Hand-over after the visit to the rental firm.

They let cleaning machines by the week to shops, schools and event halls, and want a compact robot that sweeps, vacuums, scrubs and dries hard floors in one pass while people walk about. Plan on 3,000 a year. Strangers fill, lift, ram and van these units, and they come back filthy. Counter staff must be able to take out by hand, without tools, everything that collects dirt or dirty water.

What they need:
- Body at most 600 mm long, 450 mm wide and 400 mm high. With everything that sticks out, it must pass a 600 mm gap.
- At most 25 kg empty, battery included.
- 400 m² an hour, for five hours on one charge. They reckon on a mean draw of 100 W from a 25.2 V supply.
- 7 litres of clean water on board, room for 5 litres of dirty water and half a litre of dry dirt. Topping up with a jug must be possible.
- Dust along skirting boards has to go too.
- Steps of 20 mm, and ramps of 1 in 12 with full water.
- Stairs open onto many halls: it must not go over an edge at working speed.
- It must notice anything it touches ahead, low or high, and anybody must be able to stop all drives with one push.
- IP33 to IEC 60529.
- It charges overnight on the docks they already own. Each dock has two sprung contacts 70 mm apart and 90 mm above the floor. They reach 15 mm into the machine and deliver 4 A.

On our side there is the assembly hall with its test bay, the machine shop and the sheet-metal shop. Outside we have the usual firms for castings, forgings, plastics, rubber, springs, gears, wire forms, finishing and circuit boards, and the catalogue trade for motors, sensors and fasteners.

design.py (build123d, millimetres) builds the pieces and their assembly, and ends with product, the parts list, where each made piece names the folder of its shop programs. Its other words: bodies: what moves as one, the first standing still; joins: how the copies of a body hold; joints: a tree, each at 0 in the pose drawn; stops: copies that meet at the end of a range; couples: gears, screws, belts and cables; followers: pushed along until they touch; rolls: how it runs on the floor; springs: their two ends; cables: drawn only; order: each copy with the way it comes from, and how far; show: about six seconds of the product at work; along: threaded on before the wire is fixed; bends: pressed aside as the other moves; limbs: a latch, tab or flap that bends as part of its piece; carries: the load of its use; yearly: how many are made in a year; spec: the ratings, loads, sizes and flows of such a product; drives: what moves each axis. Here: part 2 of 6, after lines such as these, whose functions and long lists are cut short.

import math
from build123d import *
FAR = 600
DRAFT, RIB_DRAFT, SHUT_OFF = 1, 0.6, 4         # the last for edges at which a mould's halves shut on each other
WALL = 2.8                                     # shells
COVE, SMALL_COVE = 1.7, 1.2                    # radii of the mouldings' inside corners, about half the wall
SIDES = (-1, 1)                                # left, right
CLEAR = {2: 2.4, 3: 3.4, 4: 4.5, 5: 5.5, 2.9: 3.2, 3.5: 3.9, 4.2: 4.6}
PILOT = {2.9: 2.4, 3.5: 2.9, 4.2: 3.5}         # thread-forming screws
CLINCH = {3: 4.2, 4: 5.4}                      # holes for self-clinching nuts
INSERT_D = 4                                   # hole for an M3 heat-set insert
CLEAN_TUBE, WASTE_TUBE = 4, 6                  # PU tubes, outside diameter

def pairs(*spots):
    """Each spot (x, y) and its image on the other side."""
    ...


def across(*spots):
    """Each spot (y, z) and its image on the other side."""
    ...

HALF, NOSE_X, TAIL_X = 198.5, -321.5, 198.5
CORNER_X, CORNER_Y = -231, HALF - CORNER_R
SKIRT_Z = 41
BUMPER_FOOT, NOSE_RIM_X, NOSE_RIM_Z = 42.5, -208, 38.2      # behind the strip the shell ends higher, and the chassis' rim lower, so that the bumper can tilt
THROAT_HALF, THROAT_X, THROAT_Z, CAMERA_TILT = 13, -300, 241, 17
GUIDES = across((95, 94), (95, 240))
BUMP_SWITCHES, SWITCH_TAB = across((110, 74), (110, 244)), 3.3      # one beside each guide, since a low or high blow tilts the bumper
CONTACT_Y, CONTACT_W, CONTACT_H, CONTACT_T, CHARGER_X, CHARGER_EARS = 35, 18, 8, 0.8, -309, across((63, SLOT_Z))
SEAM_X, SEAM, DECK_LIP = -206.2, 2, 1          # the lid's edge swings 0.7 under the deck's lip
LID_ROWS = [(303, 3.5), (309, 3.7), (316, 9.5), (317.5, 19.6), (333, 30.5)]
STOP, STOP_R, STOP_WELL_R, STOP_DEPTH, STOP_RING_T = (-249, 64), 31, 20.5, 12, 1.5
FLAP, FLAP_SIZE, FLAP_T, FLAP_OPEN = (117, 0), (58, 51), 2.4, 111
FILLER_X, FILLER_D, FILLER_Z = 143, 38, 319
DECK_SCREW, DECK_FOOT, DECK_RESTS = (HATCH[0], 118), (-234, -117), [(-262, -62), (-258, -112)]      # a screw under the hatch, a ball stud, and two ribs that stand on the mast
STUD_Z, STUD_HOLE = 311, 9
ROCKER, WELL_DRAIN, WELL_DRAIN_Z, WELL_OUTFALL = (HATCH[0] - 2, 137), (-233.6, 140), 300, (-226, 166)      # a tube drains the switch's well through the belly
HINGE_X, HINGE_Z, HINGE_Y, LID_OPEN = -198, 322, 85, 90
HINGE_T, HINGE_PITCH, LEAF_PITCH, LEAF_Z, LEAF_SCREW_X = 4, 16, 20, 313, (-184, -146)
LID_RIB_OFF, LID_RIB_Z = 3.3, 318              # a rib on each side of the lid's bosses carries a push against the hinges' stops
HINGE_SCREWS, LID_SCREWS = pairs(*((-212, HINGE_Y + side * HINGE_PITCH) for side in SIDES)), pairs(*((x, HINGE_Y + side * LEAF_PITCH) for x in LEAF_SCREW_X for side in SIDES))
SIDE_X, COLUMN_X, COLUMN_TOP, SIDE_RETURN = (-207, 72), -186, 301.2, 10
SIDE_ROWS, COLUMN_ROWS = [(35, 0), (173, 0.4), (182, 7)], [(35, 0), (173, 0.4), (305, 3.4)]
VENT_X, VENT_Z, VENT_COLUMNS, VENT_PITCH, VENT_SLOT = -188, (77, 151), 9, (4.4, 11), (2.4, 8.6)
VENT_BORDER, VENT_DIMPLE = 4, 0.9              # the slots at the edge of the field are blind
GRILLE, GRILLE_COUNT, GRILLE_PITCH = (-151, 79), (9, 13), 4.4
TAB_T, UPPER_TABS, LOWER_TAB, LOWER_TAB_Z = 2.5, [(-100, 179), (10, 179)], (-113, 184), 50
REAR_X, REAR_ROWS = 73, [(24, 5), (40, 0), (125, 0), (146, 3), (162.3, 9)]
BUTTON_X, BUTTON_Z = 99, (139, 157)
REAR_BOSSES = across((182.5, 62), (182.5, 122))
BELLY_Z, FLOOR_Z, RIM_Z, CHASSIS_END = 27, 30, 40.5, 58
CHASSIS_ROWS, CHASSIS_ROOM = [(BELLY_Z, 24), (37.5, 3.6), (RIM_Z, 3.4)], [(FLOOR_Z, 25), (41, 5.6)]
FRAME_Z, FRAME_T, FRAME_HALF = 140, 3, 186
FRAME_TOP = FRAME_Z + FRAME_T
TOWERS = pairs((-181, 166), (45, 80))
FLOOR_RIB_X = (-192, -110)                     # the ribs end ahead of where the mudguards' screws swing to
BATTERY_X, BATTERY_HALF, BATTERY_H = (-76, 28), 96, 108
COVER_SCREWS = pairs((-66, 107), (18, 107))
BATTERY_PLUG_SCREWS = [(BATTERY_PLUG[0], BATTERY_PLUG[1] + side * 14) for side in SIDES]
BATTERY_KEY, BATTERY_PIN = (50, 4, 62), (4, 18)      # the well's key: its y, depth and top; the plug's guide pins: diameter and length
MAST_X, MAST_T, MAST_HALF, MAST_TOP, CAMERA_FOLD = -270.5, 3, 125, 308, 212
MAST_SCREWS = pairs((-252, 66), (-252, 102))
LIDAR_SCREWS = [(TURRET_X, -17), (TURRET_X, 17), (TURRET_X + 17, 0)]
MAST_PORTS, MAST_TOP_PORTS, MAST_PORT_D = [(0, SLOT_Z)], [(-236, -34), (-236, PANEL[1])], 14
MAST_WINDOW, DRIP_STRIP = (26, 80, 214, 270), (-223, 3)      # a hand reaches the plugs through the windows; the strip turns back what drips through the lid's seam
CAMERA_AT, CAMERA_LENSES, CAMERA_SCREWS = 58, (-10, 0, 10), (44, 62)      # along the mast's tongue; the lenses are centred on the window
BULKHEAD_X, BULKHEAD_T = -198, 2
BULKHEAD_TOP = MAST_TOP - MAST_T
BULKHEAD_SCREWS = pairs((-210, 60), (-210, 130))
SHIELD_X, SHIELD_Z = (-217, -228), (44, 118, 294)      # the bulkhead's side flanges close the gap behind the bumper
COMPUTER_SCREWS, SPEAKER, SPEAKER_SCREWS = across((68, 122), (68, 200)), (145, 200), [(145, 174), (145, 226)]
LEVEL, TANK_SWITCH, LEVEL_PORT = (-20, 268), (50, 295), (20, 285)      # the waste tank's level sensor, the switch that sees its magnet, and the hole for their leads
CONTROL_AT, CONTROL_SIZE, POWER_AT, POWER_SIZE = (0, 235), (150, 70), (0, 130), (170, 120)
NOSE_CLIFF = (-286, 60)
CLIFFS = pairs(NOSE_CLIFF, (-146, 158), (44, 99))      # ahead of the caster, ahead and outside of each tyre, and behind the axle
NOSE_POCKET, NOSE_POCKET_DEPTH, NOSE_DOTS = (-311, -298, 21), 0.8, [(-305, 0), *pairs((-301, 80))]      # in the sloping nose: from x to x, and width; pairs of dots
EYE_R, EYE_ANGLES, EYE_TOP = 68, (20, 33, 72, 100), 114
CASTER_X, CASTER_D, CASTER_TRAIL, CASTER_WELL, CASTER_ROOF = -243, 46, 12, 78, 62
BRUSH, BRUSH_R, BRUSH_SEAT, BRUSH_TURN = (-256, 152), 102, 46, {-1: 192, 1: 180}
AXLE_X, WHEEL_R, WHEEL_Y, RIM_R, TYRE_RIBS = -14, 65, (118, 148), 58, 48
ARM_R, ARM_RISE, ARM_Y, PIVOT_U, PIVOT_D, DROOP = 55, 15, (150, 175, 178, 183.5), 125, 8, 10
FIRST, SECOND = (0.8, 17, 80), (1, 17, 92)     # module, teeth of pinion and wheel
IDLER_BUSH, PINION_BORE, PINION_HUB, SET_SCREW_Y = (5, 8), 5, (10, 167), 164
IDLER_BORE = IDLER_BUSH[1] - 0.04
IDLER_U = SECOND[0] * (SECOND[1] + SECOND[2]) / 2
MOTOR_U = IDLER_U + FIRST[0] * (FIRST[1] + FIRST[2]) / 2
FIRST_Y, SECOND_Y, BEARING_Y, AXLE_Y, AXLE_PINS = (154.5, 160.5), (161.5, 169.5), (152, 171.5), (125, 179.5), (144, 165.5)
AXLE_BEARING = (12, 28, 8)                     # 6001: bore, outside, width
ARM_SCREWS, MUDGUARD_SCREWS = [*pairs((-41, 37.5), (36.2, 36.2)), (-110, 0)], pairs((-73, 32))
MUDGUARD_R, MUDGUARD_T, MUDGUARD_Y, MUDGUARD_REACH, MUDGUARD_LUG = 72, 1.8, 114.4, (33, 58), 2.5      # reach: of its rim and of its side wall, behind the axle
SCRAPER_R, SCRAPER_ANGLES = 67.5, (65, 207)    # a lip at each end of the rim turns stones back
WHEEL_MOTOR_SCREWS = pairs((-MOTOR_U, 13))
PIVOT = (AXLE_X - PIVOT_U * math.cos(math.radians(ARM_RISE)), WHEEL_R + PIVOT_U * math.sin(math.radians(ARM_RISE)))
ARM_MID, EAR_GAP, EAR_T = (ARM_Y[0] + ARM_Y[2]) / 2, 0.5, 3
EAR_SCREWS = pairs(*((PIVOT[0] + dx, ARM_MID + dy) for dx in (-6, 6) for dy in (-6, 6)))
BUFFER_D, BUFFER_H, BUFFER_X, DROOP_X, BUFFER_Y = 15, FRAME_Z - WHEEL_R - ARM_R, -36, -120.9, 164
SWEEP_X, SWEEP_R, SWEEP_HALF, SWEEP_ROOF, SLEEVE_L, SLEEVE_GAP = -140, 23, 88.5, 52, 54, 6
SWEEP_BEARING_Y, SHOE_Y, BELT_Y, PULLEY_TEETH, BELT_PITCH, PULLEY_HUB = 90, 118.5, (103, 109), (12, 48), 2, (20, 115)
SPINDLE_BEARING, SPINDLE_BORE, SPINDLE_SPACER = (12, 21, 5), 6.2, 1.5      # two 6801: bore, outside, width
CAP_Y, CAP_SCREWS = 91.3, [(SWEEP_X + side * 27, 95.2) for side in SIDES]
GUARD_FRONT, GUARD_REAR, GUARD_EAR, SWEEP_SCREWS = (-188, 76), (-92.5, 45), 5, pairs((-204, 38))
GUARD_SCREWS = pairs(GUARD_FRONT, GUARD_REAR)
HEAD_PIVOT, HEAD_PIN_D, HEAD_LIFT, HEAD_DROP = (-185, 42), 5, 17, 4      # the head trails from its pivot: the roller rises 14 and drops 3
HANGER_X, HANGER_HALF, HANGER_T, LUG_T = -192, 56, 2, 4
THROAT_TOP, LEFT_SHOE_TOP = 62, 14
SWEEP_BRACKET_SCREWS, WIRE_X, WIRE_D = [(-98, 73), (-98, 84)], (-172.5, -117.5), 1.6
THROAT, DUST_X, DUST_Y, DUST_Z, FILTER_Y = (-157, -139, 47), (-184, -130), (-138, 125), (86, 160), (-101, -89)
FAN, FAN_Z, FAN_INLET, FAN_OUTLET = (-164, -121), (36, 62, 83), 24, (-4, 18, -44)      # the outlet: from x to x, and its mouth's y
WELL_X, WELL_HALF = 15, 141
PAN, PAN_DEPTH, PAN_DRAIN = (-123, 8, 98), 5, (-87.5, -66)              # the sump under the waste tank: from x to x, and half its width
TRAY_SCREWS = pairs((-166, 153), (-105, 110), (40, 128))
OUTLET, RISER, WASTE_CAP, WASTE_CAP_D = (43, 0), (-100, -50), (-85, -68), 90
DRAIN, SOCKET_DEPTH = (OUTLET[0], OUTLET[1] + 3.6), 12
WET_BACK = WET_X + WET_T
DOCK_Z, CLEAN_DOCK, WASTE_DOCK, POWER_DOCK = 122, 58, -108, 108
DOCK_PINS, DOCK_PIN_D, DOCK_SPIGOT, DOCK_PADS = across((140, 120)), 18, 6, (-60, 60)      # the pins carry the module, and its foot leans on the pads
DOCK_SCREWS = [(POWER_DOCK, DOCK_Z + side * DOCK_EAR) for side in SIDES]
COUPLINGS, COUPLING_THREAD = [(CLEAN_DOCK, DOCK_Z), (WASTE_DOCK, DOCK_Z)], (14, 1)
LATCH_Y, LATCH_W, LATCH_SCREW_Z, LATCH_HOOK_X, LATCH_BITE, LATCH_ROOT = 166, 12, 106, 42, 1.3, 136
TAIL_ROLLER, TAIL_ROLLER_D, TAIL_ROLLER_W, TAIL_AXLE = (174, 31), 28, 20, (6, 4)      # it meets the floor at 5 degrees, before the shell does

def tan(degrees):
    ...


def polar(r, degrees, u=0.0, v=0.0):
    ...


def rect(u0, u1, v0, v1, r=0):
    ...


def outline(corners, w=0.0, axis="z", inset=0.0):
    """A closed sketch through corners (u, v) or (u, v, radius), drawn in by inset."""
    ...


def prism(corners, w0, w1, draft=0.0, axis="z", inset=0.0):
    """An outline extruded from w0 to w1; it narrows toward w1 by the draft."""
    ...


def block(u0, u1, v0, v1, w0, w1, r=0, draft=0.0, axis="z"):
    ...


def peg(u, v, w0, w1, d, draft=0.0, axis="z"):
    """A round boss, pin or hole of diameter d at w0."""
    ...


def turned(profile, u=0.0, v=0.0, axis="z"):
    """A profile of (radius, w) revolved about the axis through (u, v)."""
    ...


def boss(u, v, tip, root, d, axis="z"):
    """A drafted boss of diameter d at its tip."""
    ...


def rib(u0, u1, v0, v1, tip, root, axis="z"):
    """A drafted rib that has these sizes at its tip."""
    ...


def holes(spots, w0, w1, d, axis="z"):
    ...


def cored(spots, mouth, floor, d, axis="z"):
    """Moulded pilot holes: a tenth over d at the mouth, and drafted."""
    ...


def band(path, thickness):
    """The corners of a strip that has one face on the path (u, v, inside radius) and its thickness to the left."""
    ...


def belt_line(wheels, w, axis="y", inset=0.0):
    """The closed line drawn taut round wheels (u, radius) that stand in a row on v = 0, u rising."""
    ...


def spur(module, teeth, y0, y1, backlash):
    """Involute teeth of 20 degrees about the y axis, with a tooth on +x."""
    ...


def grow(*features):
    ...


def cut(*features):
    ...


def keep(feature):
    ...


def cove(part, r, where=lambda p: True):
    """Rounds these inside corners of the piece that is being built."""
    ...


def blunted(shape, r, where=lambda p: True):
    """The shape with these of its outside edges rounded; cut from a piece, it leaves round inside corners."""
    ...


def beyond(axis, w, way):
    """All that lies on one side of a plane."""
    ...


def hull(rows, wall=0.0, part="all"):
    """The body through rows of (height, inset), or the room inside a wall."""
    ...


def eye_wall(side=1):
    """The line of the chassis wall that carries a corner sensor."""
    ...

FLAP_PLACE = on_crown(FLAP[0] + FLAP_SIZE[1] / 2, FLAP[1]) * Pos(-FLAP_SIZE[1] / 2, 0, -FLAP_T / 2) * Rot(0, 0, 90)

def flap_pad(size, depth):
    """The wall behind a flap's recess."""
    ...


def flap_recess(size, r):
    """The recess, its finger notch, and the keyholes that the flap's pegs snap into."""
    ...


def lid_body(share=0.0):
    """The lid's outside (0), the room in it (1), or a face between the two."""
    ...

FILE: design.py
def make_lid():
    with BuildPart() as part:
        grow(lid_body())
        cove(part, COVE, lambda p: p.X > SEAM_X)
        with BuildPart(mode=Mode.SUBTRACT):
            grow(blunted(lid_body(1), COVE, lambda p: p.Z > LID_ROWS[0][0] and p.X > SEAM_X))
            cut(*(rib(x, 100, y + off - 0.7, y + off + 0.7, LID_RIB_Z, 332) for x, y in LID_SCREWS[:4] for off in (-LID_RIB_OFF, LID_RIB_OFF)), *(rib(x - 0.7, x + 0.7, -112, 112, 319.5, 332) for x in (LEAF_SCREW_X[1], -70, 10, 92)))
            cut(*(boss(x, y, LEAF_Z + HINGE_T, 332, 7.4) for x, y in LID_SCREWS), FLAP_PLACE * flap_pad(FLAP_SIZE, 3.6), boss(FILLER_X, 0, FILLER_Z, 326, FILLER_D + 4.4))
        cut(beyond("x", SEAM_X + SEAM / 2, -1), *(FLAP_PLACE * tool for tool in flap_recess(FLAP_SIZE, 8)))
        cut(peg(FILLER_X, 0, FILLER_Z, 335, FILLER_D, -DRAFT), *cored(LID_SCREWS, LEAF_Z + HINGE_T, 326.5, PILOT[3.5]))
    return part.part


# ---------------------------------------------------------------- side and rear shells
def side_body(wall=0.0):
    """The right side shell's outside, or the room behind its face and returned edges."""
    front, end, reach = SIDE_X[0], SIDE_X[1] + 30 * bool(wall), (HALF - 45, HALF + 5)
    low = prism([(front, SKIRT_Z), (end, SKIRT_Z), (end, SIDE_ROWS[-1][0] + 0.6 + 9 * bool(wall), 12), (front, SIDE_ROWS[-1][0] + 0.6 + 9 * bool(wall))], reach[1], reach[0], -DRAFT, "y", wall)
    column = prism([(front, 100), (COLUMN_X + 30, 100), (COLUMN_X + 30, SIDE_ROWS[1][0] - 0.5), (COLUMN_X - 0.3, SIDE_ROWS[1][0] - 0.5, 10), (COLUMN_X - 0.3, COLUMN_TOP - 0.3), (front, COLUMN_TOP - 0.3)], reach[1], reach[0], -DRAFT, "y", wall)
    return hull(SIDE_ROWS, wall, "tail").intersect(low).solids()[0].fuse(hull(COLUMN_ROWS, wall, "tail").intersect(column).solids()[0])


def side_room():
    return hull([(20, SIDE_RETURN), (320, SIDE_RETURN)], part="tail")


def side_shell(part):
    """Its slotted tabs are clamped to the frame plate and the chassis."""
    grow(side_body())
    cut(side_body(WALL), side_room())
    cove(part, COVE, lambda p: p.Z < SKIRT_Z + WALL + 1 or p.X < SIDE_X[0] + WALL + 1)
    for (x, y), z in [*((tab, FRAME_TOP) for tab in UPPER_TABS), (LOWER_TAB, LOWER_TAB_Z)]:
        grow(prism([(x - 6, y - 5, 2), (x + 6, y - 5, 2), (x + 6.6, FRAME_HALF), (x - 6.6, FRAME_HALF)], z, z + TAB_T), block(x - 9, x + 9, z, z + TAB_T, FRAME_HALF, HALF - 1.5, draft=-DRAFT, axis="y"))
        cut(prism([(x - 2.6, y - 7), (x + 2.6, y - 7), (x + 2.25, y + 2.5, 2), (x - 2.25, y + 2.5, 2)], z, z + TAB_T))


def make_right_shell():
    with BuildPart() as part:
        side_shell(part)
        spots = [(GRILLE[0] + i * GRILLE_PITCH, GRILLE[1] + k * GRILLE_PITCH) for i in range(GRILLE_COUNT[0]) for k in range(GRILLE_COUNT[1])]
        cut(*(block(x - 1.15, x + 1.15, z - 1.15, z + 1.15, HALF - 5, HALF + 1, axis="y") for x, z in spots))
    return part.part


def vent_slots(columns, bottom, top, floor):
    """Upright slots, staggered from column to column, between two heights."""
    slots = []
    for i in columns:
        for k in range(-1, 7):
            x, z = VENT_X + i * VENT_PITCH[0], VENT_Z[0] + (k + i % 2 / 2) * VENT_PITCH[1]
            low, high = max(z, bottom), min(z + VENT_SLOT[1], top)
            if high - low > VENT_SLOT[0]:
                slots.append(block(x - VENT_SLOT[0] / 2, x + VENT_SLOT[0] / 2, low, high, floor, HALF + 1, axis="y"))
    return slots


def make_left_shell():
    with BuildPart() as part:
        side_shell(part)
        cut(*vent_slots(range(VENT_COLUMNS), *VENT_Z, HALF - VENT_DIMPLE))
        cut(*vent_slots(range(1, VENT_COLUMNS - 1), VENT_Z[0] + VENT_BORDER, VENT_Z[1] - VENT_BORDER, HALF - 5))
        mirror(about=Plane.XZ, mode=Mode.REPLACE)
    return part.part


def button_notch(side):
    return prism([(REAR_X - 20, BUTTON_Z[0]), (BUTTON_X, BUTTON_Z[0] + 0.8, 3), (BUTTON_X, BUTTON_Z[1] - 0.8, 3), (REAR_X - 20, BUTTON_Z[1])], side * 160, side * (HALF + 5), axis="y")


def make_rear_shell():
    with BuildPart() as part:
        grow(hull(REAR_ROWS, part="tail"))
        cut(hull(REAR_ROWS, WALL, "tail"))
        cut(prism([(-FAR, 0), (REAR_X + 60, 0), (REAR_X, SKIRT_Z + 1), (REAR_X, 200), (-FAR, 200)], -FAR, FAR, axis="y"), button_notch(-1), button_notch(1))
        grow(*(boss(y, z, WET_BACK, 120, 7.6, "x").intersect(hull(REAR_ROWS, WALL / 2, "tail")).solids()[0] for y, z in REAR_BOSSES))
        # The tail roller snaps into a fork
        (x, z), y, d = TAIL_ROLLER, TAIL_ROLLER_W / 2 + 0.6, TAIL_AXLE[0]
        grow(*(rib(side * y, side * (y + 1.9), z - 6.5, z + 15, x - 7, TAIL_X, "x").intersect(hull(REAR_ROWS, WALL / 2, "tail")).solids()[0] for side in SIDES))
        cut(peg(x, z, -2 * y, 2 * y, d + 0.2, axis="y"), prism([(x, z - d / 2 + 0.15), (x - 8, z - d / 2 - 0.1), (x - 8, z + d / 2 + 0.1), (x, z + d / 2 - 0.15)], -2 * y, 2 * y, axis="y"))
        cut(*(hole.intersect(hull(REAR_ROWS, WALL - 0.1, "tail")).solids()[0] for hole in cored(REAR_BOSSES, WET_BACK, 120, PILOT[4.2], "x")))
        cove(part, SMALL_COVE, lambda p: p.X > x + d and y - 1 < abs(p.Y) < y + 3 and z - 5 < p.Z < z + 14)
    return part.part


def latch_bay():
    """The room behind the right latch's button."""
    return hull(REAR_ROWS, WALL / 2, "tail").intersect(block(REAR_X + 1.2, FAR, 0, FAR, LATCH_Y, HALF, draft=DRAFT, axis="y")).solids()[0]


def latch():
    """A rocker on an upright spring leaf: a thumb on the button's ledge lifts the hook out of the frame plate."""
    y0, y1, low, foot, end = LATCH_Y - LATCH_W / 2, LATCH_Y + LATCH_W / 2, FRAME_TOP + 0.2, LATCH_SCREW_Z, BUTTON_X - 4.6
    grow(prism([(WET_BACK, foot - 7), (WET_BACK + 2.5, foot - 7), (WET_BACK + 2.5, foot + 7), (WET_BACK + 6, foot + 12), (WET_BACK + 6, low), (end, low), (end, low + 3.4),
                (LATCH_HOOK_X - 7, low + 3.4), (LATCH_HOOK_X - 7, low + 1.4), (LATCH_HOOK_X - 2, FRAME_TOP - LATCH_BITE), (LATCH_HOOK_X, FRAME_TOP - LATCH_BITE), (LATCH_HOOK_X, low),
                (WET_BACK + 3.5, low), (WET_BACK + 3.5, foot + 12.8), (WET_BACK, foot + 7.8)], y1, y0, RIB_DRAFT, "y"))
    wing = block(REAR_X, end, low, low + 3.4, y1, HALF, draft=-RIB_DRAFT, axis="y").intersect(latch_bay()).solids()[0]
    button = block(REAR_X + 2, BUTTON_X - 1.6, BUTTON_Z[0] + 3.8, BUTTON_Z[1] - 1.6, 160, HALF + 5, 2.5, axis="y")
    ledge = hull(REAR_ROWS, -5, "tail").cut(hull(REAR_ROWS, WALL / 2, "tail")).intersect(block(REAR_X + 4.6, end, low, low + 3.4, y1, HALF + 5, draft=RIB_DRAFT, axis="y")).solids()[0]
    grow(wing, ledge, hull(REAR_ROWS, part="tail").cut(hull(REAR_ROWS, WALL, "tail")).intersect(button).solids()[0])
    cut(prism([(y0 - 1, foot - 2.4), (LATCH_Y + 2.4, foot - 2.25, 2), (LATCH_Y + 2.4, foot + 2.25, 2), (y0 - 1, foot + 2.4)], WET_BACK - 1, WET_BACK + 3, axis="x"))


def make_right_latch():
    with BuildPart() as part:
        latch()
    return part.part


def make_left_latch():
    with BuildPart() as part:
        latch()
        mirror(about=Plane.XZ, mode=Mode.REPLACE)
    return part.part


# ---------------------------------------------------------------- chassis and frame
BRUSHES, BRUSH_SCREWS = pairs(BRUSH), pairs((BRUSH[0] - 8.5, BRUSH[1]), (BRUSH[0] + 8.5, BRUSH[1]))
CLIFF_SCREWS = [(x, y + math.copysign(9, y)) for x, y in CLIFFS]
CASTER_SCREWS = pairs((CASTER_X, 17))
DROOP_BUFFERS, BUMP_BUFFERS = pairs((DROOP_X, BUFFER_Y)), pairs((BUFFER_X, BUFFER_Y))
SHOE_STOP_X = HEAD_PIVOT[0] + (HEAD_PIVOT[1] - LEFT_SHOE_TOP) / math.sin(math.radians(HEAD_LIFT)) - (HEAD_PIVOT[1] - BELLY_Z) / tan(HEAD_LIFT)      # this edge of the opening stops the rising head
SWEEP_OPENING = [(-196.5, -86, 2), (-184.5, -86, 2), (-184.5, -102.5, 4), (SHOE_STOP_X, -102.5, 0.5), (SHOE_STOP_X, -120, 1), (-110, -120, 4), (-110, -102.5, 2), (-93.5, -102.5, 4),
                 (-93.5, -55, 2), (-81.8, -55, 3), (-81.8, -35, 3), (-93.5, -35, 2), (-93.5, 34, 2), (-81.8, 34, 3),
                 (-81.8, 112, 3), (-106, 112, 2), (-106, 120, 4), (-168, 120, 4), (-168, 102.5, 2), (-184.5, 102.5, 4), (-184.5, 86, 2), (-196.5, 86, 2)]


def chassis_wells(share=0.0):
    """The hollow towers and domes, from their cores (0) to their outsides (1)."""
    foot = BELLY_Z - 1 if share < 1 else BELLY_Z + 2
    dome = lambda well: blunted(well, COVE + 2.5 * share, lambda p: p.Z > FLOOR_Z)
    return [*(peg(x, y, FRAME_Z - 3 + 3 * share, foot, 13.4 + 5 * share, -0.8) for x, y in TOWERS),
            dome(peg(CASTER_X, 0, CASTER_ROOF + 3 * share, foot, CASTER_WELL + 6 * share, -2)),
            *(dome(peg(x, y, BRUSH_SEAT - 3 + 3 * share, foot, 32 + 5 * share, -4)) for x, y in BRUSHES)]


def chassis_room(share=1.0):
    rows = [(BELLY_Z + share * (CHASSIS_ROOM[0][0] - BELLY_Z), CHASSIS_ROOM[0][1]), (CHASSIS_ROOM[1][0], CHASSIS_ROOM[1][1] - 1.5 * (1 - share))]
    return hull(rows).intersect(block(-FAR, CHASSIS_END - 3 * share, -FAR, FAR, RIM_Z + 1, 0, draft=DRAFT)).solids()[0]


def over_nose_rim():
    return block(-FAR, NOSE_RIM_X, -FAR, FAR, NOSE_RIM_Z, RIM_Z + 1, draft=-DRAFT)


def nose_marks():
    """The shallow pockets ahead of the cliff sensors, and the dots beside them."""
    (x0, x1, wide), top = NOSE_POCKET, CHASSIS_ROWS[1][0]
    floor = hull([(z + NOSE_POCKET_DEPTH, inset) for z, inset in CHASSIS_ROWS[:2]])
    marks = [*(block(x0, x1, y - wide / 2, y + wide / 2, BELLY_Z, top, 1) for _, y in pairs(NOSE_CLIFF)), *holes([(x, y + side) for x, y in NOSE_DOTS for side in SIDES], BELLY_Z, top, 1)]
    return [mark.cut(floor) for mark in marks]


def make_chassis():
    x0, x1 = BATTERY_X
    with BuildPart() as part:
        grow(hull([(BELLY_Z, CHASSIS_ROWS[0][1]), CHASSIS_ROWS[1], (FRAME_Z + 1, 1)]))
        with BuildPart(mode=Mode.SUBTRACT):
            grow(blunted(chassis_room(), SMALL_COVE, lambda p: p.Z < FLOOR_Z + 0.1 and p.X > CHASSIS_END - 4), beyond("z", RIM_Z, 1), over_nose_rim())
            cut(*chassis_wells(1))
            cut(block(x0 - 3.8, x1 + 3.8, -BATTERY_HALF - 3.8, BATTERY_HALF + 3.8, FRAME_Z, BELLY_Z, 7, -RIB_DRAFT).cut(beyond("z", BELLY_Z + 0.5, -1)))
            cut(*(prism(band([tuple(p)[:2] for p in eye_wall(side)][::-side], 3.6), FLOOR_Z, EYE_TOP, RIB_DRAFT) for side in SIDES))
            cut(*(boss(x, y, FLOOR_Z + 11, BELLY_Z, 8.6) for x, y in COVER_SCREWS + SWEEP_SCREWS), *(boss(x, y, LOWER_TAB_Z, BELLY_Z, 7.2) for x, y in pairs(LOWER_TAB)))
            cut(*(rib(*FLOOR_RIB_X, y - 0.8, y + 0.8, FLOOR_Z + 16, BELLY_Z) for y in (-146, 146)))
        keep(block(-FAR, CHASSIS_END, -FAR, FAR, FRAME_Z + 2, 0, draft=RIB_DRAFT).fuse(block(-FAR, CHASSIS_END - 2, -FAR, FAR, 0, FRAME_Z + 2)))
        cove(part, SMALL_COVE, lambda p: abs(p.Z - FLOOR_Z) < 0.1 and abs(p.Y) < BATTERY_HALF + 6 and CORNER_X < p.X < x1 + 6)
        cut(*chassis_wells(), *nose_marks())
        grow(*(block(CHASSIS_END - 2.5, CHASSIS_END, y - 6, y + 6, RIM_Z, 34, draft=RIB_DRAFT) for y in DOCK_PADS))
        grow(*(peg(x, y, FRAME_Z - 13, FRAME_Z - 2, 8.4, -RIB_DRAFT) for x, y in TOWERS))
        cut(block(x0 - 0.8, x1 + 0.8, -BATTERY_HALF - 0.8, BATTERY_HALF + 0.8, BELLY_Z, FRAME_Z, 4, -RIB_DRAFT), prism(SWEEP_OPENING, BELLY_Z, FLOOR_Z + SMALL_COVE),
            *(block(-99, 48, side * (MUDGUARD_Y - 1.4), side * 186, BELLY_Z, RIM_Z, 6, -DRAFT) for side in SIDES))
        grow(rib(x1 + 1 - BATTERY_KEY[1], x1 + 2, BATTERY_KEY[0] - 1, BATTERY_KEY[0] + 1, BATTERY_KEY[2], BELLY_Z))
        cut(prism([(CHASSIS_END - 2 * FRAME_T - 0.5, FRAME_Z), (CHASSIS_END, FRAME_Z - 2 * FRAME_T - 0.5), (CHASSIS_END, FRAME_Z)], -HALF, HALF, axis="y"))
        cut(block(x0 - 6, x0, -32, -12, 120, FRAME_Z, draft=-DRAFT), *(eye_sensor_place(side) * block(-12, 4, -11.1, 11.1, 0, 40, draft=-RIB_DRAFT) for side in SIDES))
        cut(*cored(TOWERS, FRAME_Z, FRAME_Z - 13, PILOT[4.2]), *holes(COVER_SCREWS + SWEEP_SCREWS, BELLY_Z, FLOOR_Z + 11, PILOT[4.2]), *cored(pairs(LOWER_TAB), LOWER_TAB_Z, 35.5, PILOT[3.5]),
            *holes(MAST_SCREWS + BULKHEAD_SCREWS + DROOP_BUFFERS + [FAN], BELLY_Z, FLOOR_Z, CLEAR[4]), *holes(CLIFF_SCREWS, BELLY_Z, FLOOR_Z, CLEAR[3]), *holes(CLIFFS, BELLY_Z, FLOOR_Z, 8),
            *holes([PAN_DRAIN, WELL_OUTFALL], BELLY_Z, FLOOR_Z, WASTE_TUBE + 0.2), *holes(BRUSH_SCREWS, BRUSH_SEAT - 3, BRUSH_SEAT, CLEAR[3]), *holes(BRUSHES, BRUSH_SEAT - 3, BRUSH_SEAT, 7.3),
            *holes(CASTER_SCREWS, CASTER_ROOF, CASTER_ROOF + 3, CLEAR[4]), peg(CASTER_X, 0, CASTER_ROOF, CASTER_ROOF + 3, 16.4))
        cove(part, SMALL_COVE, lambda p: NOSE_POCKET[1] + 0.5 < p.X < x0 - 20 and abs(p.Y) < LOWER_TAB[1] + 2 and FLOOR_Z - 0.1 < p.Z < RIM_Z)
    return part.part


def eye_sensor_place(side):
    """On the wall's front facet, nearer the ridge than its other end, with x outward."""
    a, b = eye_wall(side)[1:3]
    return Plane(b + (a - b) * 0.36 + Vector(0, 0, 80), x_dir=((b - a).Y * -side, (b - a).X * side, 0), z_dir=(0, 0, 1)).location


def make_battery_cover():
    with BuildPart() as part:
        with BuildSketch(Plane.XY.offset(BELLY_Z - 1.5)):
            with Locations((sum(BATTERY_X) / 2, 0)):
                RectangleRounded(BATTERY_X[1] - BATTERY_X[0] + 10, 2 * BATTERY_HALF + 34, 6)
            with Locations(*COVER_SCREWS):
                Circle(2.5, mode=Mode.SUBTRACT)
        extrude(amount=1.5)
    return part.part


def make_battery_pad():
    with BuildPart() as part:
        with BuildSketch():
            RectangleRounded(70, 150, 6)
        extrude(amount=FRAME_Z - BELLY_Z - BATTERY_H + 2)
    return part.part


FRAME_PORTS = [(*DRAIN, 12), (*PAN_DRAIN, 12), (*RISER, 15)]


def dock_cutout(x0, x1):
    """The window and the screw holes for one half of the blind-mate connector."""
    return [block(POWER_DOCK - 15.2, POWER_DOCK + 15.2, DOCK_Z - 7.2, DOCK_Z + 7.2, x0, x1, 1, axis="x"), *holes(DOCK_SCREWS, x0, x1, 3, "x")]


def make_frame_plate():
    """Carries the wheel arms, the tray, and the dock of the wet module."""
    with BuildPart() as part:
        grow(prism(band([(-194, FRAME_TOP), (CHASSIS_END, FRAME_TOP, FRAME_T), (CHASSIS_END, 104)][::-1], FRAME_T), -FRAME_HALF, FRAME_HALF, axis="y"))
        cut(block(-FAR, -126, -WELL_HALF - 1, WELL_HALF + 1, 100, 150, 6), *(block(50, 70, side * 174, side * 200, 90, 150, 2) for side in SIDES),
            *(block(x - 6, x + 6, y - math.copysign(6, y), 2 * y, 100, 150, 5) for x, y in pairs(LOWER_TAB)))
        cut(*holes(TOWERS, FRAME_Z, FRAME_TOP, 5), *holes(BUMP_BUFFERS, FRAME_Z, FRAME_TOP, CLEAR[4]), *holes(BATTERY_PLUG_SCREWS, FRAME_Z, FRAME_TOP, CLEAR[3]),
            *holes(EAR_SCREWS + TRAY_SCREWS + pairs(*UPPER_TABS), FRAME_Z, FRAME_TOP, CLINCH[4]), *(peg(x, y, FRAME_Z, FRAME_TOP, d) for x, y, d in FRAME_PORTS),
            *(block(LATCH_HOOK_X - 9, LATCH_HOOK_X + 0.2, side * LATCH_Y - 7, side * LATCH_Y + 7, FRAME_Z, FRAME_TOP, 1) for side in SIDES))
        cut(*(block(side * (LATCH_Y - 6), side * 200, 90, LATCH_SCREW_Z + 6, 50, 60, 2, axis="x") for side in SIDES))
        cut(*holes(DOCK_PINS, 50, 60, DOCK_PIN_D, "x"), *holes(COUPLINGS, 50, 60, COUPLING_THREAD[0], "x"), *dock_cutout(50, 60))
    return part.part


CAMERA_PLACE = Plane((MAST_X, 0, CAMERA_FOLD), x_dir=(0, 1, 0), z_dir=(-math.cos(math.radians(CAMERA_TILT)), 0, -math.sin(math.radians(CAMERA_TILT)))).location * Rot(0, 0, 180)

def make_mast():
    """Carries lidar, depth camera, charging block, computer and the bumper's guides."""
    bend, tongue = 4, CAMERA_AT + 18
    with BuildPart() as part:
        grow(prism(band([(-200, MAST_TOP), (MAST_X, MAST_TOP, bend), (MAST_X, FLOOR_Z, bend), (-243, FLOOR_Z)], MAST_T), -MAST_HALF, MAST_HALF, axis="y"))
        cut(block(-50, 50, 0, 72, -FAR, 0, 8, axis="x"), *(block(side * 113, side * 140, 0, 50, -FAR, 0, 3, axis="x") for side in SIDES),
            block(STOP[1] - 21, STOP[1] + 21, 280, 330, -FAR, -229, 4, axis="x"), block(-17, 17, CAMERA_FOLD - 5, CAMERA_FOLD + tongue + 5, -FAR, -260, axis="x"))
        cut(*(block(side * MAST_WINDOW[0], side * MAST_WINDOW[1], *MAST_WINDOW[2:], -FAR, -260, 8, axis="x") for side in SIDES))
        tip = polar(tongue, 90 + CAMERA_TILT, MAST_X, CAMERA_FOLD)
        grow(prism(band([tip, (MAST_X, CAMERA_FOLD, bend), (MAST_X, CAMERA_FOLD - 6)], MAST_T), -13, 13, axis="y"))
        cut(*(CAMERA_PLACE * peg(0, s, 0, -MAST_T, CLEAR[3]) for s in CAMERA_SCREWS), *holes(GUIDES, MAST_X, MAST_X + MAST_T, 9.1, "x"), *holes(CHARGER_EARS + COMPUTER_SCREWS, MAST_X, MAST_X + MAST_T, CLINCH[4], "x"),
            *holes(BUMP_SWITCHES, MAST_X, MAST_X + MAST_T, 3, "x"), *holes(MAST_PORTS, MAST_X, MAST_X + MAST_T, MAST_PORT_D, "x"), *holes(MAST_SCREWS, FLOOR_Z, FLOOR_Z + MAST_T, CLINCH[4]))
        cut(peg(*DECK_SCREW, MAST_TOP - MAST_T, MAST_TOP, CLINCH[4]), peg(*DECK_FOOT, MAST_TOP - MAST_T, MAST_TOP, STUD_HOLE), *holes(HINGE_SCREWS, MAST_TOP - MAST_T, MAST_TOP, CLEAR[4]),
            *holes(LIDAR_SCREWS, MAST_TOP - MAST_T, MAST_TOP, CLEAR[3]), *holes(MAST_TOP_PORTS, MAST_TOP - MAST_T, MAST_TOP, MAST_PORT_D))
    return part.part


def make_drip_strip():
    with BuildPart() as part:
        with BuildSketch():
            Rectangle(DRIP_STRIP[1], 2 * MAST_HALF)
        extrude(amount=DRIP_STRIP[1])
    return part.part


def board_holes(size):
    return pairs((-size[0] / 2 + 5, size[1] / 2 - 5), (size[0] / 2 - 5, size[1] / 2 - 5))


CONTROL_HOLES, POWER_HOLES = board_holes(CONTROL_SIZE), [*board_holes(POWER_SIZE), (0, -55), (-10, 55), (80, -21), (-80, 22)]
BOARD_SCREWS = [(at[0] - u, at[1] + v) for at, spots in ((CONTROL_AT, CONTROL_HOLES), (POWER_AT, POWER_HOLES)) for u, v in spots]
BULKHEAD_PORTS, BULKHEAD_PORT_D = across((143, 112)), 32      # the looms' plugs pass the bare hole, and a split grommet follows


def make_bulkhead():
    """Parts the dry bay from the tanks, and carries the boards."""
    back = BULKHEAD_X + BULKHEAD_T
    with BuildPart() as part:
        grow(prism(band([(-218, FLOOR_Z), (back, FLOOR_Z, BULKHEAD_T), (back, BULKHEAD_TOP, BULKHEAD_T), (-223, BULKHEAD_TOP)], BULKHEAD_T), -180, 180, axis="y"))
        for side in SIDES:
            grow(prism(band([(back, side * 176), (back, side * FRAME_HALF, BULKHEAD_T), (SHIELD_X[1], side * FRAME_HALF)][::side], BULKHEAD_T), SHIELD_Z[0], SHIELD_Z[2]))
            cut(block(-FAR, SHIELD_X[0], 0, SHIELD_Z[1], side * 180, side * 200, 3, axis="y"))
        cut(*(prism([(side * 150, 0), (side * 150, SHIELD_Z[0], 3), (side * 200, SHIELD_Z[0]), (side * 200, 0)], -FAR, 0, axis="x") for side in SIDES), *(block(side * 174, side * 200, SHIELD_Z[2], 330, -FAR, 0, 3, axis="x") for side in SIDES))
        cut(block(-48, 48, 0, 44, -FAR, 0, 3, axis="x"), block(-FAR, -205, 25 - HINGE_Y, HINGE_Y - 25, 300, 320, 2), *(block(-FAR, -205, side * (HINGE_Y + 25), side * 200, 300, 320, 2) for side in SIDES))
        cut(*holes(BULKHEAD_SCREWS, FLOOR_Z, FLOOR_Z + BULKHEAD_T, CLINCH[4]), *holes(HINGE_SCREWS, BULKHEAD_TOP - BULKHEAD_T, BULKHEAD_TOP, CLINCH[4]),
            *holes(BOARD_SCREWS + SPEAKER_SCREWS, BULKHEAD_X, back, CLINCH[3], "x"), peg(*LEVEL_PORT, BULKHEAD_X, back, MAST_PORT_D, axis="x"), *holes(BULKHEAD_PORTS, BULKHEAD_X, back, BULKHEAD_PORT_D, "x"))
    return part.part


# ---------------------------------------------------------------- wheel modules
def arm_place(side):
    """The arm's own x runs from the pivot to the axle, and its y outward."""
    return Pos(AXLE_X, 0, WHEEL_R) * Rot(0, ARM_RISE, 0) * Rot(90 - 90 * side, 0, 0)


def arm_line(y, inset=0.0):
    return belt_line([(-PIVOT_U, 12), (-MOTOR_U, ARM_R - MOTOR_U * math.sin(math.radians(ARM_RISE))), (0, ARM_R)], y, inset=inset)


def arm_body(y0, y1, inset=0.0):
    """Widest at y0."""
    return Solid.make_loft([arm_line(y0, inset), arm_line(y1, inset + abs(y1 - y0) * tan(RIB_DRAFT))], ruled=True)


def make_arm_case():
    """Swinging gear case"""
    back, rim = ARM_Y[:2]
    with BuildPart() as part:
        grow(arm_body(rim, back))
        cut(blunted(arm_body(rim, back + 3, 3), SMALL_COVE, lambda p: p.Y < back + 4))
        grow(boss(0, 0, BEARING_Y[0] + 8, back + 1, 34, "y"))
        cove(part, SMALL_COVE)
        grow(boss(-IDLER_U, 0, FIRST_Y[0] - 0.3, back + 1, 11, "y"), boss(-PIVOT_U, 0, rim, back + 1, 13.4, "y"),
             *(boss(x, z, rim, back + 1, 6, "y") for x, z in ARM_SCREWS), *(boss(x, z, back + 10, back + 1, 6, "y") for x, z in MUDGUARD_SCREWS),
             turned([(19, back), (19.1, back - 4), (20.9, back - 4), (21, back)], axis="y"), peg(-IDLER_U, 0, back, back - 1.3, 10, 10, "y"))
        # Two ribs on either edge seat the suspension spring.
        seats = [block(x - 0.9, x + 0.9, ARM_R - 1.5, ARM_R + 2.5, rim, back + 2, draft=RIB_DRAFT, axis="y").rotate(Axis.Y, -ARM_RISE) for x in (BUFFER_X - AXLE_X + side * 12.6 for side in SIDES)]
        grow(*seats, *(seat.mirror(Plane.XY) for seat in seats))
        cut(peg(0, 0, BEARING_Y[0], rim, AXLE_BEARING[1], axis="y"), peg(0, 0, back, rim, 23, axis="y"), peg(-IDLER_U, 0, back, rim, 4.95, axis="y"), boss(-PIVOT_U, 0, back, rim, PIVOT_D + 0.15, "y"),
            peg(-MOTOR_U, 0, back, back + 3, 16.1, axis="y"), *holes(WHEEL_MOTOR_SCREWS, back, back + 3, CLEAR[3], "y"), *cored(ARM_SCREWS, rim, back + 3, PILOT[2.9], "y"),
            *cored(MUDGUARD_SCREWS, back, back + 8, PILOT[2.9], "y"))
    return part.part


def make_arm_cover():
    rim, face, cap = ARM_Y[1:]
    with BuildPart() as part:
        grow(arm_body(rim, face), peg(0, 0, face, cap, 96, 3, "y"))
        cut(peg(0, 0, rim, cap - 3, 90.4, 3, "y"))
        grow(boss(0, 0, BEARING_Y[1], cap - 1, 34, "y"))
        cove(part, SMALL_COVE)
        grow(boss(-IDLER_U, 0, SECOND_Y[1] + 1.3, rim + 1, 10, "y"), peg(-PIVOT_U, 0, face - 1, face, 13, axis="y"))
        grow(*(block(17, 46, -0.8, 0.8, rim, cap - 2, draft=-RIB_DRAFT, axis="y").rotate(Axis.Y, angle) for angle in range(30, 360, 60)))
        grow(turned([(50.6, rim + 0.5), (50.7, rim - 2), (51.8, rim - 2), (51.9, rim + 0.5)], axis="y").intersect(block(0, 60, -28, 28, rim - 3, rim + 1, draft=-DRAFT, axis="y")).solids()[0])
        cut(peg(0, 0, BEARING_Y[1], BEARING_Y[1] + 8.2, AXLE_BEARING[1], axis="y"), peg(0, 0, BEARING_Y[1], cap - 3, 23, axis="y"), peg(-IDLER_U, 0, SECOND_Y[1], face - 1.5, 5.05, axis="y"),
            peg(-PIVOT_U, 0, rim, face, PIVOT_D + 0.25, axis="y"), *holes(ARM_SCREWS, rim, face, CLEAR[2.9], "y"))
    return part.part


def make_pinion():
    with BuildPart() as part:
        grow(spur(FIRST[0], FIRST[1], FIRST_Y[0] - 0.5, FIRST_Y[1] + 0.5, 0.05), peg(0, 0, FIRST_Y[1], PINION_HUB[1], PINION_HUB[0], axis="y"))
        cut(peg(0, 0, FIRST_Y[0] - 1, PINION_HUB[1], PINION_BORE, axis="y"), peg(SET_SCREW_Y, 0, 0, PINION_HUB[0], 3, axis="x"))
    return part.part


IDLER_RIM = FIRST[0] * FIRST[2] / 2 - 3.6


def make_idler_gear():
    """Its oiled bronze bush runs on a hardened pin; the case is packed with gear grease."""
    y0, y1 = FIRST_Y
    with BuildPart() as part:
        grow(spur(FIRST[0], FIRST[2], y0, y1, 0.14))
        cut(turned([(6.3, y0), (6.6, y0 + 3.6), (IDLER_RIM - 0.3, y0 + 3.6), (IDLER_RIM, y0)], axis="y"))
        grow(spur(SECOND[0], SECOND[1], y1, y1 + 7.8, 0.14), peg(0, 0, y1 + 7.8, SECOND_Y[1] + 1, 12, DRAFT, "y"))
        cut(peg(0, 0, y0, SECOND_Y[1] + 1, IDLER_BORE, axis="y"))
    return part.part


def pin_slot(y0, y1):
    return block(-12.3, 12.3, -1.55, 1.55, y0, y1, axis="y")


def make_output_gear():
    y0, y1 = SECOND_Y
    with BuildPart() as part:
        grow(spur(SECOND[0], SECOND[2], y0, y1, 0.16))
        cut(turned([(15.6, y0), (15.9, y0 + 5), (41.2, y0 + 5), (41.5, y0)], axis="y"))
        cut(*(turned([(8.6, y0), (8.8, y0 + 5), (13, y0 + 5), (13.2, y0)], axis="y").intersect(block(-20, 20, side * 4.2, side * 20, y0, y1, draft=2, axis="y")).solids()[0] for side in SIDES))
        grow(peg(0, 0, y1, BEARING_Y[1] - 0.1, 16.6, axis="y"))
        cut(peg(0, 0, y0, BEARING_Y[1], 12.05, axis="y"), pin_slot(y0, AXLE_PINS[1] + 1.55))
    return part.part


AXLE_PROFILE = [(5.5, AXLE_Y[0]), (6, AXLE_Y[0] + 0.5), (6, BEARING_Y[0] + 8), (8, BEARING_Y[0] + 8), (8, SECOND_Y[0]), (6, SECOND_Y[0]), (6, AXLE_Y[1] - 0.5), (5.5, AXLE_Y[1])]


def make_axle():
    with BuildPart() as part:
        with BuildSketch():
            Polygon((0, AXLE_Y[0]), *AXLE_PROFILE, (0, AXLE_Y[1]), align=None)
        revolve(axis=Axis.Y)
        cut(peg(0, 0, AXLE_Y[0], AXLE_Y[0] + 11, 5, axis="y"), peg(0, 0, AXLE_Y[0], AXLE_Y[0] + 14, 4.2, axis="y"), *(peg(y, 0, -7, 7, 2.98, axis="x") for y in AXLE_PINS))
    return part.part


RIM_TAPER = (WHEEL_Y[1] - WHEEL_Y[0]) * tan(RIB_DRAFT)


def make_wheel():
    y0, y1 = WHEEL_Y
    with BuildPart() as part:
        with BuildSketch():
            Polygon((RIM_R - RIM_TAPER, y0), (RIM_R, y1), (RIM_R - 2.6, y1), (RIM_R - 3.2, y0 + 3), (10.4, y0 + 3), (9.4, y1), (6.2, y1), (6.03, AXLE_Y[0] + 8), (6.03, AXLE_Y[0]),
                    (2.75, AXLE_Y[0]), (2.75, AXLE_Y[0] - 2.5), (6.3, AXLE_Y[0] - 2.5), (6.6, y0), align=None)
        revolve(axis=Axis.Y)
        grow(*(rib(9, RIM_R - 2, -0.8, 0.8, y1 - 4, y0 + 2, "y").rotate(Axis.Y, angle) for angle in range(30, 360, 60)), rib(-14.6, 14.6, -3.2, 3.2, y1, y0 + 2, "y").cut(peg(0, 0, y0, y1, 16, axis="y")))
        cove(part, SMALL_COVE, lambda p: math.hypot(p.X, p.Z) > 15)
        cut(block(-12.3, 12.3, -1.55, 1.55, AXLE_PINS[0] - 1.55, y1, axis="y"), *(block(side * 9, side * 12.2, -1.3, 1.3, AXLE_PINS[0], y0 + 3, draft=RIB_DRAFT, axis="y") for side in SIDES))
    return part.part


def make_tyre():
    y0, y1 = WHEEL_Y
    with BuildPart() as part:
        with BuildSketch():
            Polygon((RIM_R - RIM_TAPER + 0.03, y0), (WHEEL_R, y0), (WHEEL_R, y1), (RIM_R + 0.03, y1), align=None)
        revolve(axis=Axis.Y)
        groove = prism([(WHEEL_R - 2.2, -1.2), (WHEEL_R + 1, -1.9), (WHEEL_R + 1, 1.9), (WHEEL_R - 2.2, 1.2)], y0, y1, axis="y")
        cut(*(groove.rotate(Axis.Y, (k + 0.5) * 360 / TYRE_RIBS) for k in range(TYRE_RIBS)))
    return part.part


def mudguard_drum(wall=0.0):
    return peg(AXLE_X, WHEEL_R, ARM_Y[0], MUDGUARD_Y + wall, 2 * (MUDGUARD_R - wall), RIB_DRAFT, "y")


def mudguard_trim():
    """It ends at the chassis' floor, and short of the frame plate's flange."""
    return block(-FAR, AXLE_X + MUDGUARD_REACH[1], FLOOR_Z, FAR, MUDGUARD_Y, ARM_Y[0], draft=-SHUT_OFF, axis="y")


def mudguard_gap():
    """The rim ends ahead of the dock pin."""
    return block(AXLE_X + MUDGUARD_REACH[0], FAR, -FAR, FAR, MUDGUARD_Y + MUDGUARD_T, ARM_Y[0], draft=-SHUT_OFF, axis="y")


def mudguard():
    """An arch between tyre and motor, closed toward the bay. It swings with the arm, and sheds what it catches through the belly"""
    back, inner, seats = ARM_Y[0], MUDGUARD_Y + MUDGUARD_T, [(arm_place(1) * Pos(u, 0, v)).position for u, v in MUDGUARD_SCREWS]
    radial = lambda feature, angle: Pos(AXLE_X, 0, WHEEL_R) * Rot(0, -angle, 0) * feature
    grow(mudguard_drum())
    for seat in seats:
        reach = Vector(seat.X - AXLE_X, seat.Z - WHEEL_R)
        grow(radial(block(MUDGUARD_R - 3, reach.length + 4, -4, 4, back, back - MUDGUARD_LUG, 3, axis="y"), math.degrees(math.atan2(reach.Y, reach.X))))
    cut(mudguard_drum(MUDGUARD_T), *holes([(seat.X, seat.Z) for seat in seats], back, back - MUDGUARD_LUG, CLEAR[2.9], "y"))
    grow(*(radial(rib(SCRAPER_R, MUDGUARD_R - 1, -0.6, 0.6, back, inner - 0.5, "y"), angle) for angle in SCRAPER_ANGLES))
    cut(mudguard_gap())
    keep(mudguard_trim())


def make_right_mudguard():
    with BuildPart() as part:
        mudguard()
    return part.part


def make_left_mudguard():
    with BuildPart() as part:
        mudguard()
        mirror(about=Plane.XZ, mode=Mode.REPLACE)
    return part.part


EAR_Y = (ARM_Y[2] - ARM_Y[0]) / 2 + EAR_GAP


def make_pivot_ear():
    """Two of them hang an arm from the frame plate"""
    with BuildPart() as part:
        grow(prism(band([(EAR_Y + EAR_T, PIVOT[1] - 12), (EAR_Y + EAR_T, FRAME_Z, EAR_T), (0.5, FRAME_Z)], EAR_T), -12, 12, axis="x"))
        side = [(9, PIVOT[1] - 9, 8), (9, PIVOT[1] + 14), (12, PIVOT[1] + 30), (12, FRAME_TOP)]
        keep(prism([*side, *((-c[0], *c[1:]) for c in reversed(side))], 0, 30, axis="y"))
        cut(peg(0, PIVOT[1], 0, 30, PIVOT_D + 0.3, axis="y"), *holes([(-6, 6), (6, 6)], FRAME_Z - EAR_T, FRAME_Z, CLEAR[4]))
    return part.part


PIN_GRIP = 2 * (EAR_Y + EAR_T) + 0.3
PIVOT_PIN_PROFILE = [(3.5, -PIN_GRIP - 2.75), (4, -PIN_GRIP - 2.25), (4, -PIN_GRIP - 0.75), (3, -PIN_GRIP - 0.75), (3, -PIN_GRIP), (4, -PIN_GRIP), (4, 0), (5.5, 0), (5.5, 1.6), (5.1, 2)]


def make_pivot_pin():
    with BuildPart() as part:
        with BuildSketch(Plane.XZ):
            Polygon((0, PIVOT_PIN_PROFILE[0][1]), *PIVOT_PIN_PROFILE, (0, PIVOT_PIN_PROFILE[-1][1]), align=None)
        revolve(axis=Axis.Z)
    return part.part


# ---------------------------------------------------------------- sweeping
BRUSH_ARM = [(11.8, 25.6), (28, 17.3), (52, 9.3)]      # radius and height along the underside of an arm
BRUSH_HUB, TUFT_SEAT = (23, 39), 9


def d_socket(d, flat, narrow, wide):
    """The drafted hole for a shaft with a flat; it has these sizes at its narrow end."""
    return boss(0, 0, narrow, wide, d) - block(flat - d / 2, d, -d, d, narrow, wide, draft=RIB_DRAFT)


def make_side_brush():
    low, high = BRUSH_HUB
    with BuildPart() as part:
        with BuildSketch(Plane.XZ):
            Polygon((0, low), (9, low), (14, low + 4), (13.9, low + 8), (12, low + 8), (11.9, low + 5), (8.3, low + 2.4), (4.3, low + 2.4), (4, high), (0, high), align=None)
        revolve(axis=Axis.Z)
        arm = prism(band(BRUSH_ARM, 3.2), -2.6, 2.6, axis="y") - beyond("x", BRUSH_ARM[-1][0], 1)
        grow(*(arm.rotate(Axis.Z, angle) for angle in (0, 120, 240)))
        cut(d_socket(4.04, 3.54, low + 2.4, high), peg(0, 0, low, low + 2.4, CLEAR[2]), *(make_tuft().rotate(Axis.Z, angle) for angle in (0, 120, 240)))
    return part.part


def make_tuft():
    """Nylon bristles, set in a channel at the end of an arm."""
    (r0, z0), (r1, z1) = BRUSH_ARM[1:]
    root = z1 + TUFT_SEAT * (z0 - z1) / (r1 - r0)
    return prism([(r1 - TUFT_SEAT, root + 1.3), (r1, z1 + 1.3), (BRUSH_R - 0.4, 0.2), (BRUSH_R, 2.3), (r1, z1 + 3.6), (r1 - TUFT_SEAT, root + 3.6)], -1.5, 1.5, axis="y")


def sweep_hood(inset=0.0):
    hood = prism([(SWEEP_X - 28, SWEEP_R - 1 - inset), (SWEEP_X + 28, SWEEP_R - 1 - inset), (SWEEP_X + 27.6, 40), (SWEEP_X + 16, SWEEP_ROOF), (SWEEP_X - 22, SWEEP_ROOF), (SWEEP_X - 27.6, 44)], -FAR, FAR, axis="y", inset=inset).intersect(
        block(-FAR, FAR, -SWEEP_HALF - 2.5, SWEEP_HALF + 2.5, SWEEP_R - 4, SWEEP_ROOF + 1, draft=RIB_DRAFT).intersect(block(-FAR, FAR, inset - SWEEP_HALF - 2.6, SWEEP_HALF + 2.6 - inset, SWEEP_R - 4, SWEEP_ROOF + 1, draft=RIB_DRAFT)).solids()[0]).solids()[0]
    return blunted(hood, SMALL_COVE + 2.5 - inset, lambda p: p.Z > SWEEP_R)


SPINDLE_END = SWEEP_BEARING_Y + 2 * SPINDLE_BEARING[2]


def sweep_seats(out=0.0):
    """The split seats of the roller's bearing (left) and of the drive spindle's two (right), grown by out."""
    y = SWEEP_BEARING_Y
    return [peg(SWEEP_X, SWEEP_R, 0.1 + out * 0.6 - y, -y - 7.1 - out * 0.6, 22.2 + 2 * out, axis="y"),
            peg(SWEEP_X, SWEEP_R, y - 0.1 - out * 0.6, SPINDLE_END + 0.1 + out * 0.44, SPINDLE_BEARING[1] + 2 * out, axis="y")]


def guard_ears(z0, z1):
    """They carry the thumb screws out from the skirts, to where two fingers close on them."""
    return [block(x + way * GUARD_EAR, x - way * 14, y - 6, y + 6, z0, z1, 4, DRAFT) for way, spot in ((-1, GUARD_FRONT), (1, GUARD_REAR)) for x, y in pairs(spot)]


THROAT_PLAN = rect(THROAT[0], THROAT[1], -THROAT[2], THROAT[2], 4)


def throat(inset=0.0):
    return prism(THROAT_PLAN, THROAT_TOP, SWEEP_ROOF - 3, -RIB_DRAFT, inset=inset)


SWEEP_FLANGE = [(-182, -101, 5), (-97.5, -101, 5), (-97.5, 60), (-88, 60, 3), (-88, 99, 3), (-182, 99, 4)]
SHELF_Z, HANGER_EAR_Y = DUST_Z[0] - 3, HANGER_HALF + HANGER_T
LUG_Y = HANGER_EAR_Y - 0.3
HEEL_Z = BELLY_Z + HANGER_T
HEEL_X = HEAD_PIVOT[0] + (HANGER_X - HEAD_PIVOT[0]) * math.cos(math.radians(HEAD_DROP)) + (HEAD_PIVOT[1] - HEEL_Z) * math.sin(math.radians(HEAD_DROP))      # the heels stop the dropping head


def head_pin_holes():
    return [peg(*HEAD_PIVOT, side * (LUG_Y - LUG_T - 1), side * (HANGER_EAR_Y + HANGER_T), HEAD_PIN_D + 0.2, axis="y") for side in SIDES]


def head_lugs():
    (x, z), r = HEAD_PIVOT, HEAD_PIN_D + 0.4
    shape = prism([(x - r - 0.3, SWEEP_R), (x - r, z + r, r - 0.5), (SWEEP_X - 22, z + r), (SWEEP_X - 22, SWEEP_R)], -FAR, FAR, axis="y")
    return [shape.intersect(block(-FAR, SWEEP_X - 25, side * (LUG_Y - LUG_T), side * LUG_Y, SWEEP_R, z + 2 * r, draft=RIB_DRAFT)).solids()[0] for side in SIDES]


def make_sweep_housing():
    """Upper half of the roller's chamber, with the throat to the dust box and the lugs that it swings on"""
    with BuildPart() as part:
        grow(prism(SWEEP_FLANGE, SWEEP_R, BELLY_Z, DRAFT), sweep_hood())
        cove(part, SMALL_COVE, lambda p: p.Z > SWEEP_R + 1)
        grow(*sweep_seats(2.5))
        cove(part, SMALL_COVE, lambda p: p.Z > BELLY_Z + 3)
        grow(throat(-0.5))
        cove(part, COVE, lambda p: p.Z > SWEEP_ROOF - 1)
        grow(*guard_ears(SWEEP_R, BELLY_Z), *(boss(x, y, FLOOR_Z + 1, SWEEP_R + 1, 2 * INSERT_D) for x, y in GUARD_SCREWS))
        grow(*head_lugs(), *(rib(HEEL_X, SWEEP_X - 26, y - 1.4, y + 1.4, HEEL_Z + 2, SWEEP_R) for y in (-20, 20)), *(boss(x, y, FLOOR_Z + 1, SWEEP_R + 1, 6) for x, y in CAP_SCREWS))
        cut(beyond("z", SWEEP_R, -1), sweep_hood(2.5), throat(2), *sweep_seats(), peg(SWEEP_X, SWEEP_R, -SWEEP_BEARING_Y - 8, FAR, 17, axis="y"))
        cut(*holes(SWEEP_BRACKET_SCREWS, SWEEP_R, BELLY_Z, CLEAR[4.2]), *holes(GUARD_SCREWS, SWEEP_R, FLOOR_Z + 1, INSERT_D), *holes(CAP_SCREWS, SWEEP_R, FLOOR_Z + 1, PILOT[2.9]), *head_pin_holes())
    return part.part


def make_sweep_hanger():
    """The head swings between its ears, and its shelf carries the dust box"""
    (x, z), t, foot = HEAD_PIVOT, HANGER_T, BELLY_Z - HANGER_T
    with BuildPart() as part:
        grow(prism(band([(-211, foot), (HANGER_X, foot, t), (HANGER_X, SHELF_Z - t, t), (-131, SHELF_Z - t)], t), 2 - HANGER_HALF, HANGER_HALF - 2, axis="y"))
        for side in SIDES:
            ear = band([(HANGER_X, side * (HANGER_HALF - 4)), (HANGER_X, side * HANGER_EAR_Y, t), (x + 7, side * HANGER_EAR_Y)][::side], t)
            grow(prism(ear, z - 7, z + 7))
        cut(block(-FAR, -203, -26, 26, foot, BELLY_Z, 3), prism(THROAT_PLAN, SHELF_Z - t, SHELF_Z, inset=2), *holes(SWEEP_SCREWS, foot, BELLY_Z, CLEAR[4.2]), *head_pin_holes())
    return part.part


BOOT_T, BOOT_MOUTH = 1.2, rect(THROAT[0] - 9, THROAT[1] + 3, -THROAT[2] - 3, THROAT[2] + 3, 7)


def throat_boot(inset=0.0):
    cuff, top = inset - 0.4 - BOOT_T, SHELF_Z - HANGER_T
    return Solid.make_loft([outline(THROAT_PLAN, THROAT_TOP - 6, inset=cuff), outline(THROAT_PLAN, THROAT_TOP, inset=cuff), outline(BOOT_MOUTH, top, inset=inset)], ruled=True)


def make_throat_boot():
    """Its cuff is stretched over the throat, where the suction presses it on, and its funnel folds as the head rises"""
    top = SHELF_Z - HANGER_T
    with BuildPart() as part:
        grow(throat_boot(), prism(BOOT_MOUTH, top, top - 1.5, inset=-4))
        cut(throat_boot(BOOT_T))
    return part.part


SHOE_ROWS = [(2, 9, SHOE_Y - 2), (9, 18, SHOE_Y - 0.4), (SWEEP_R, 23, SHOE_Y)]      # height, half length, outer end
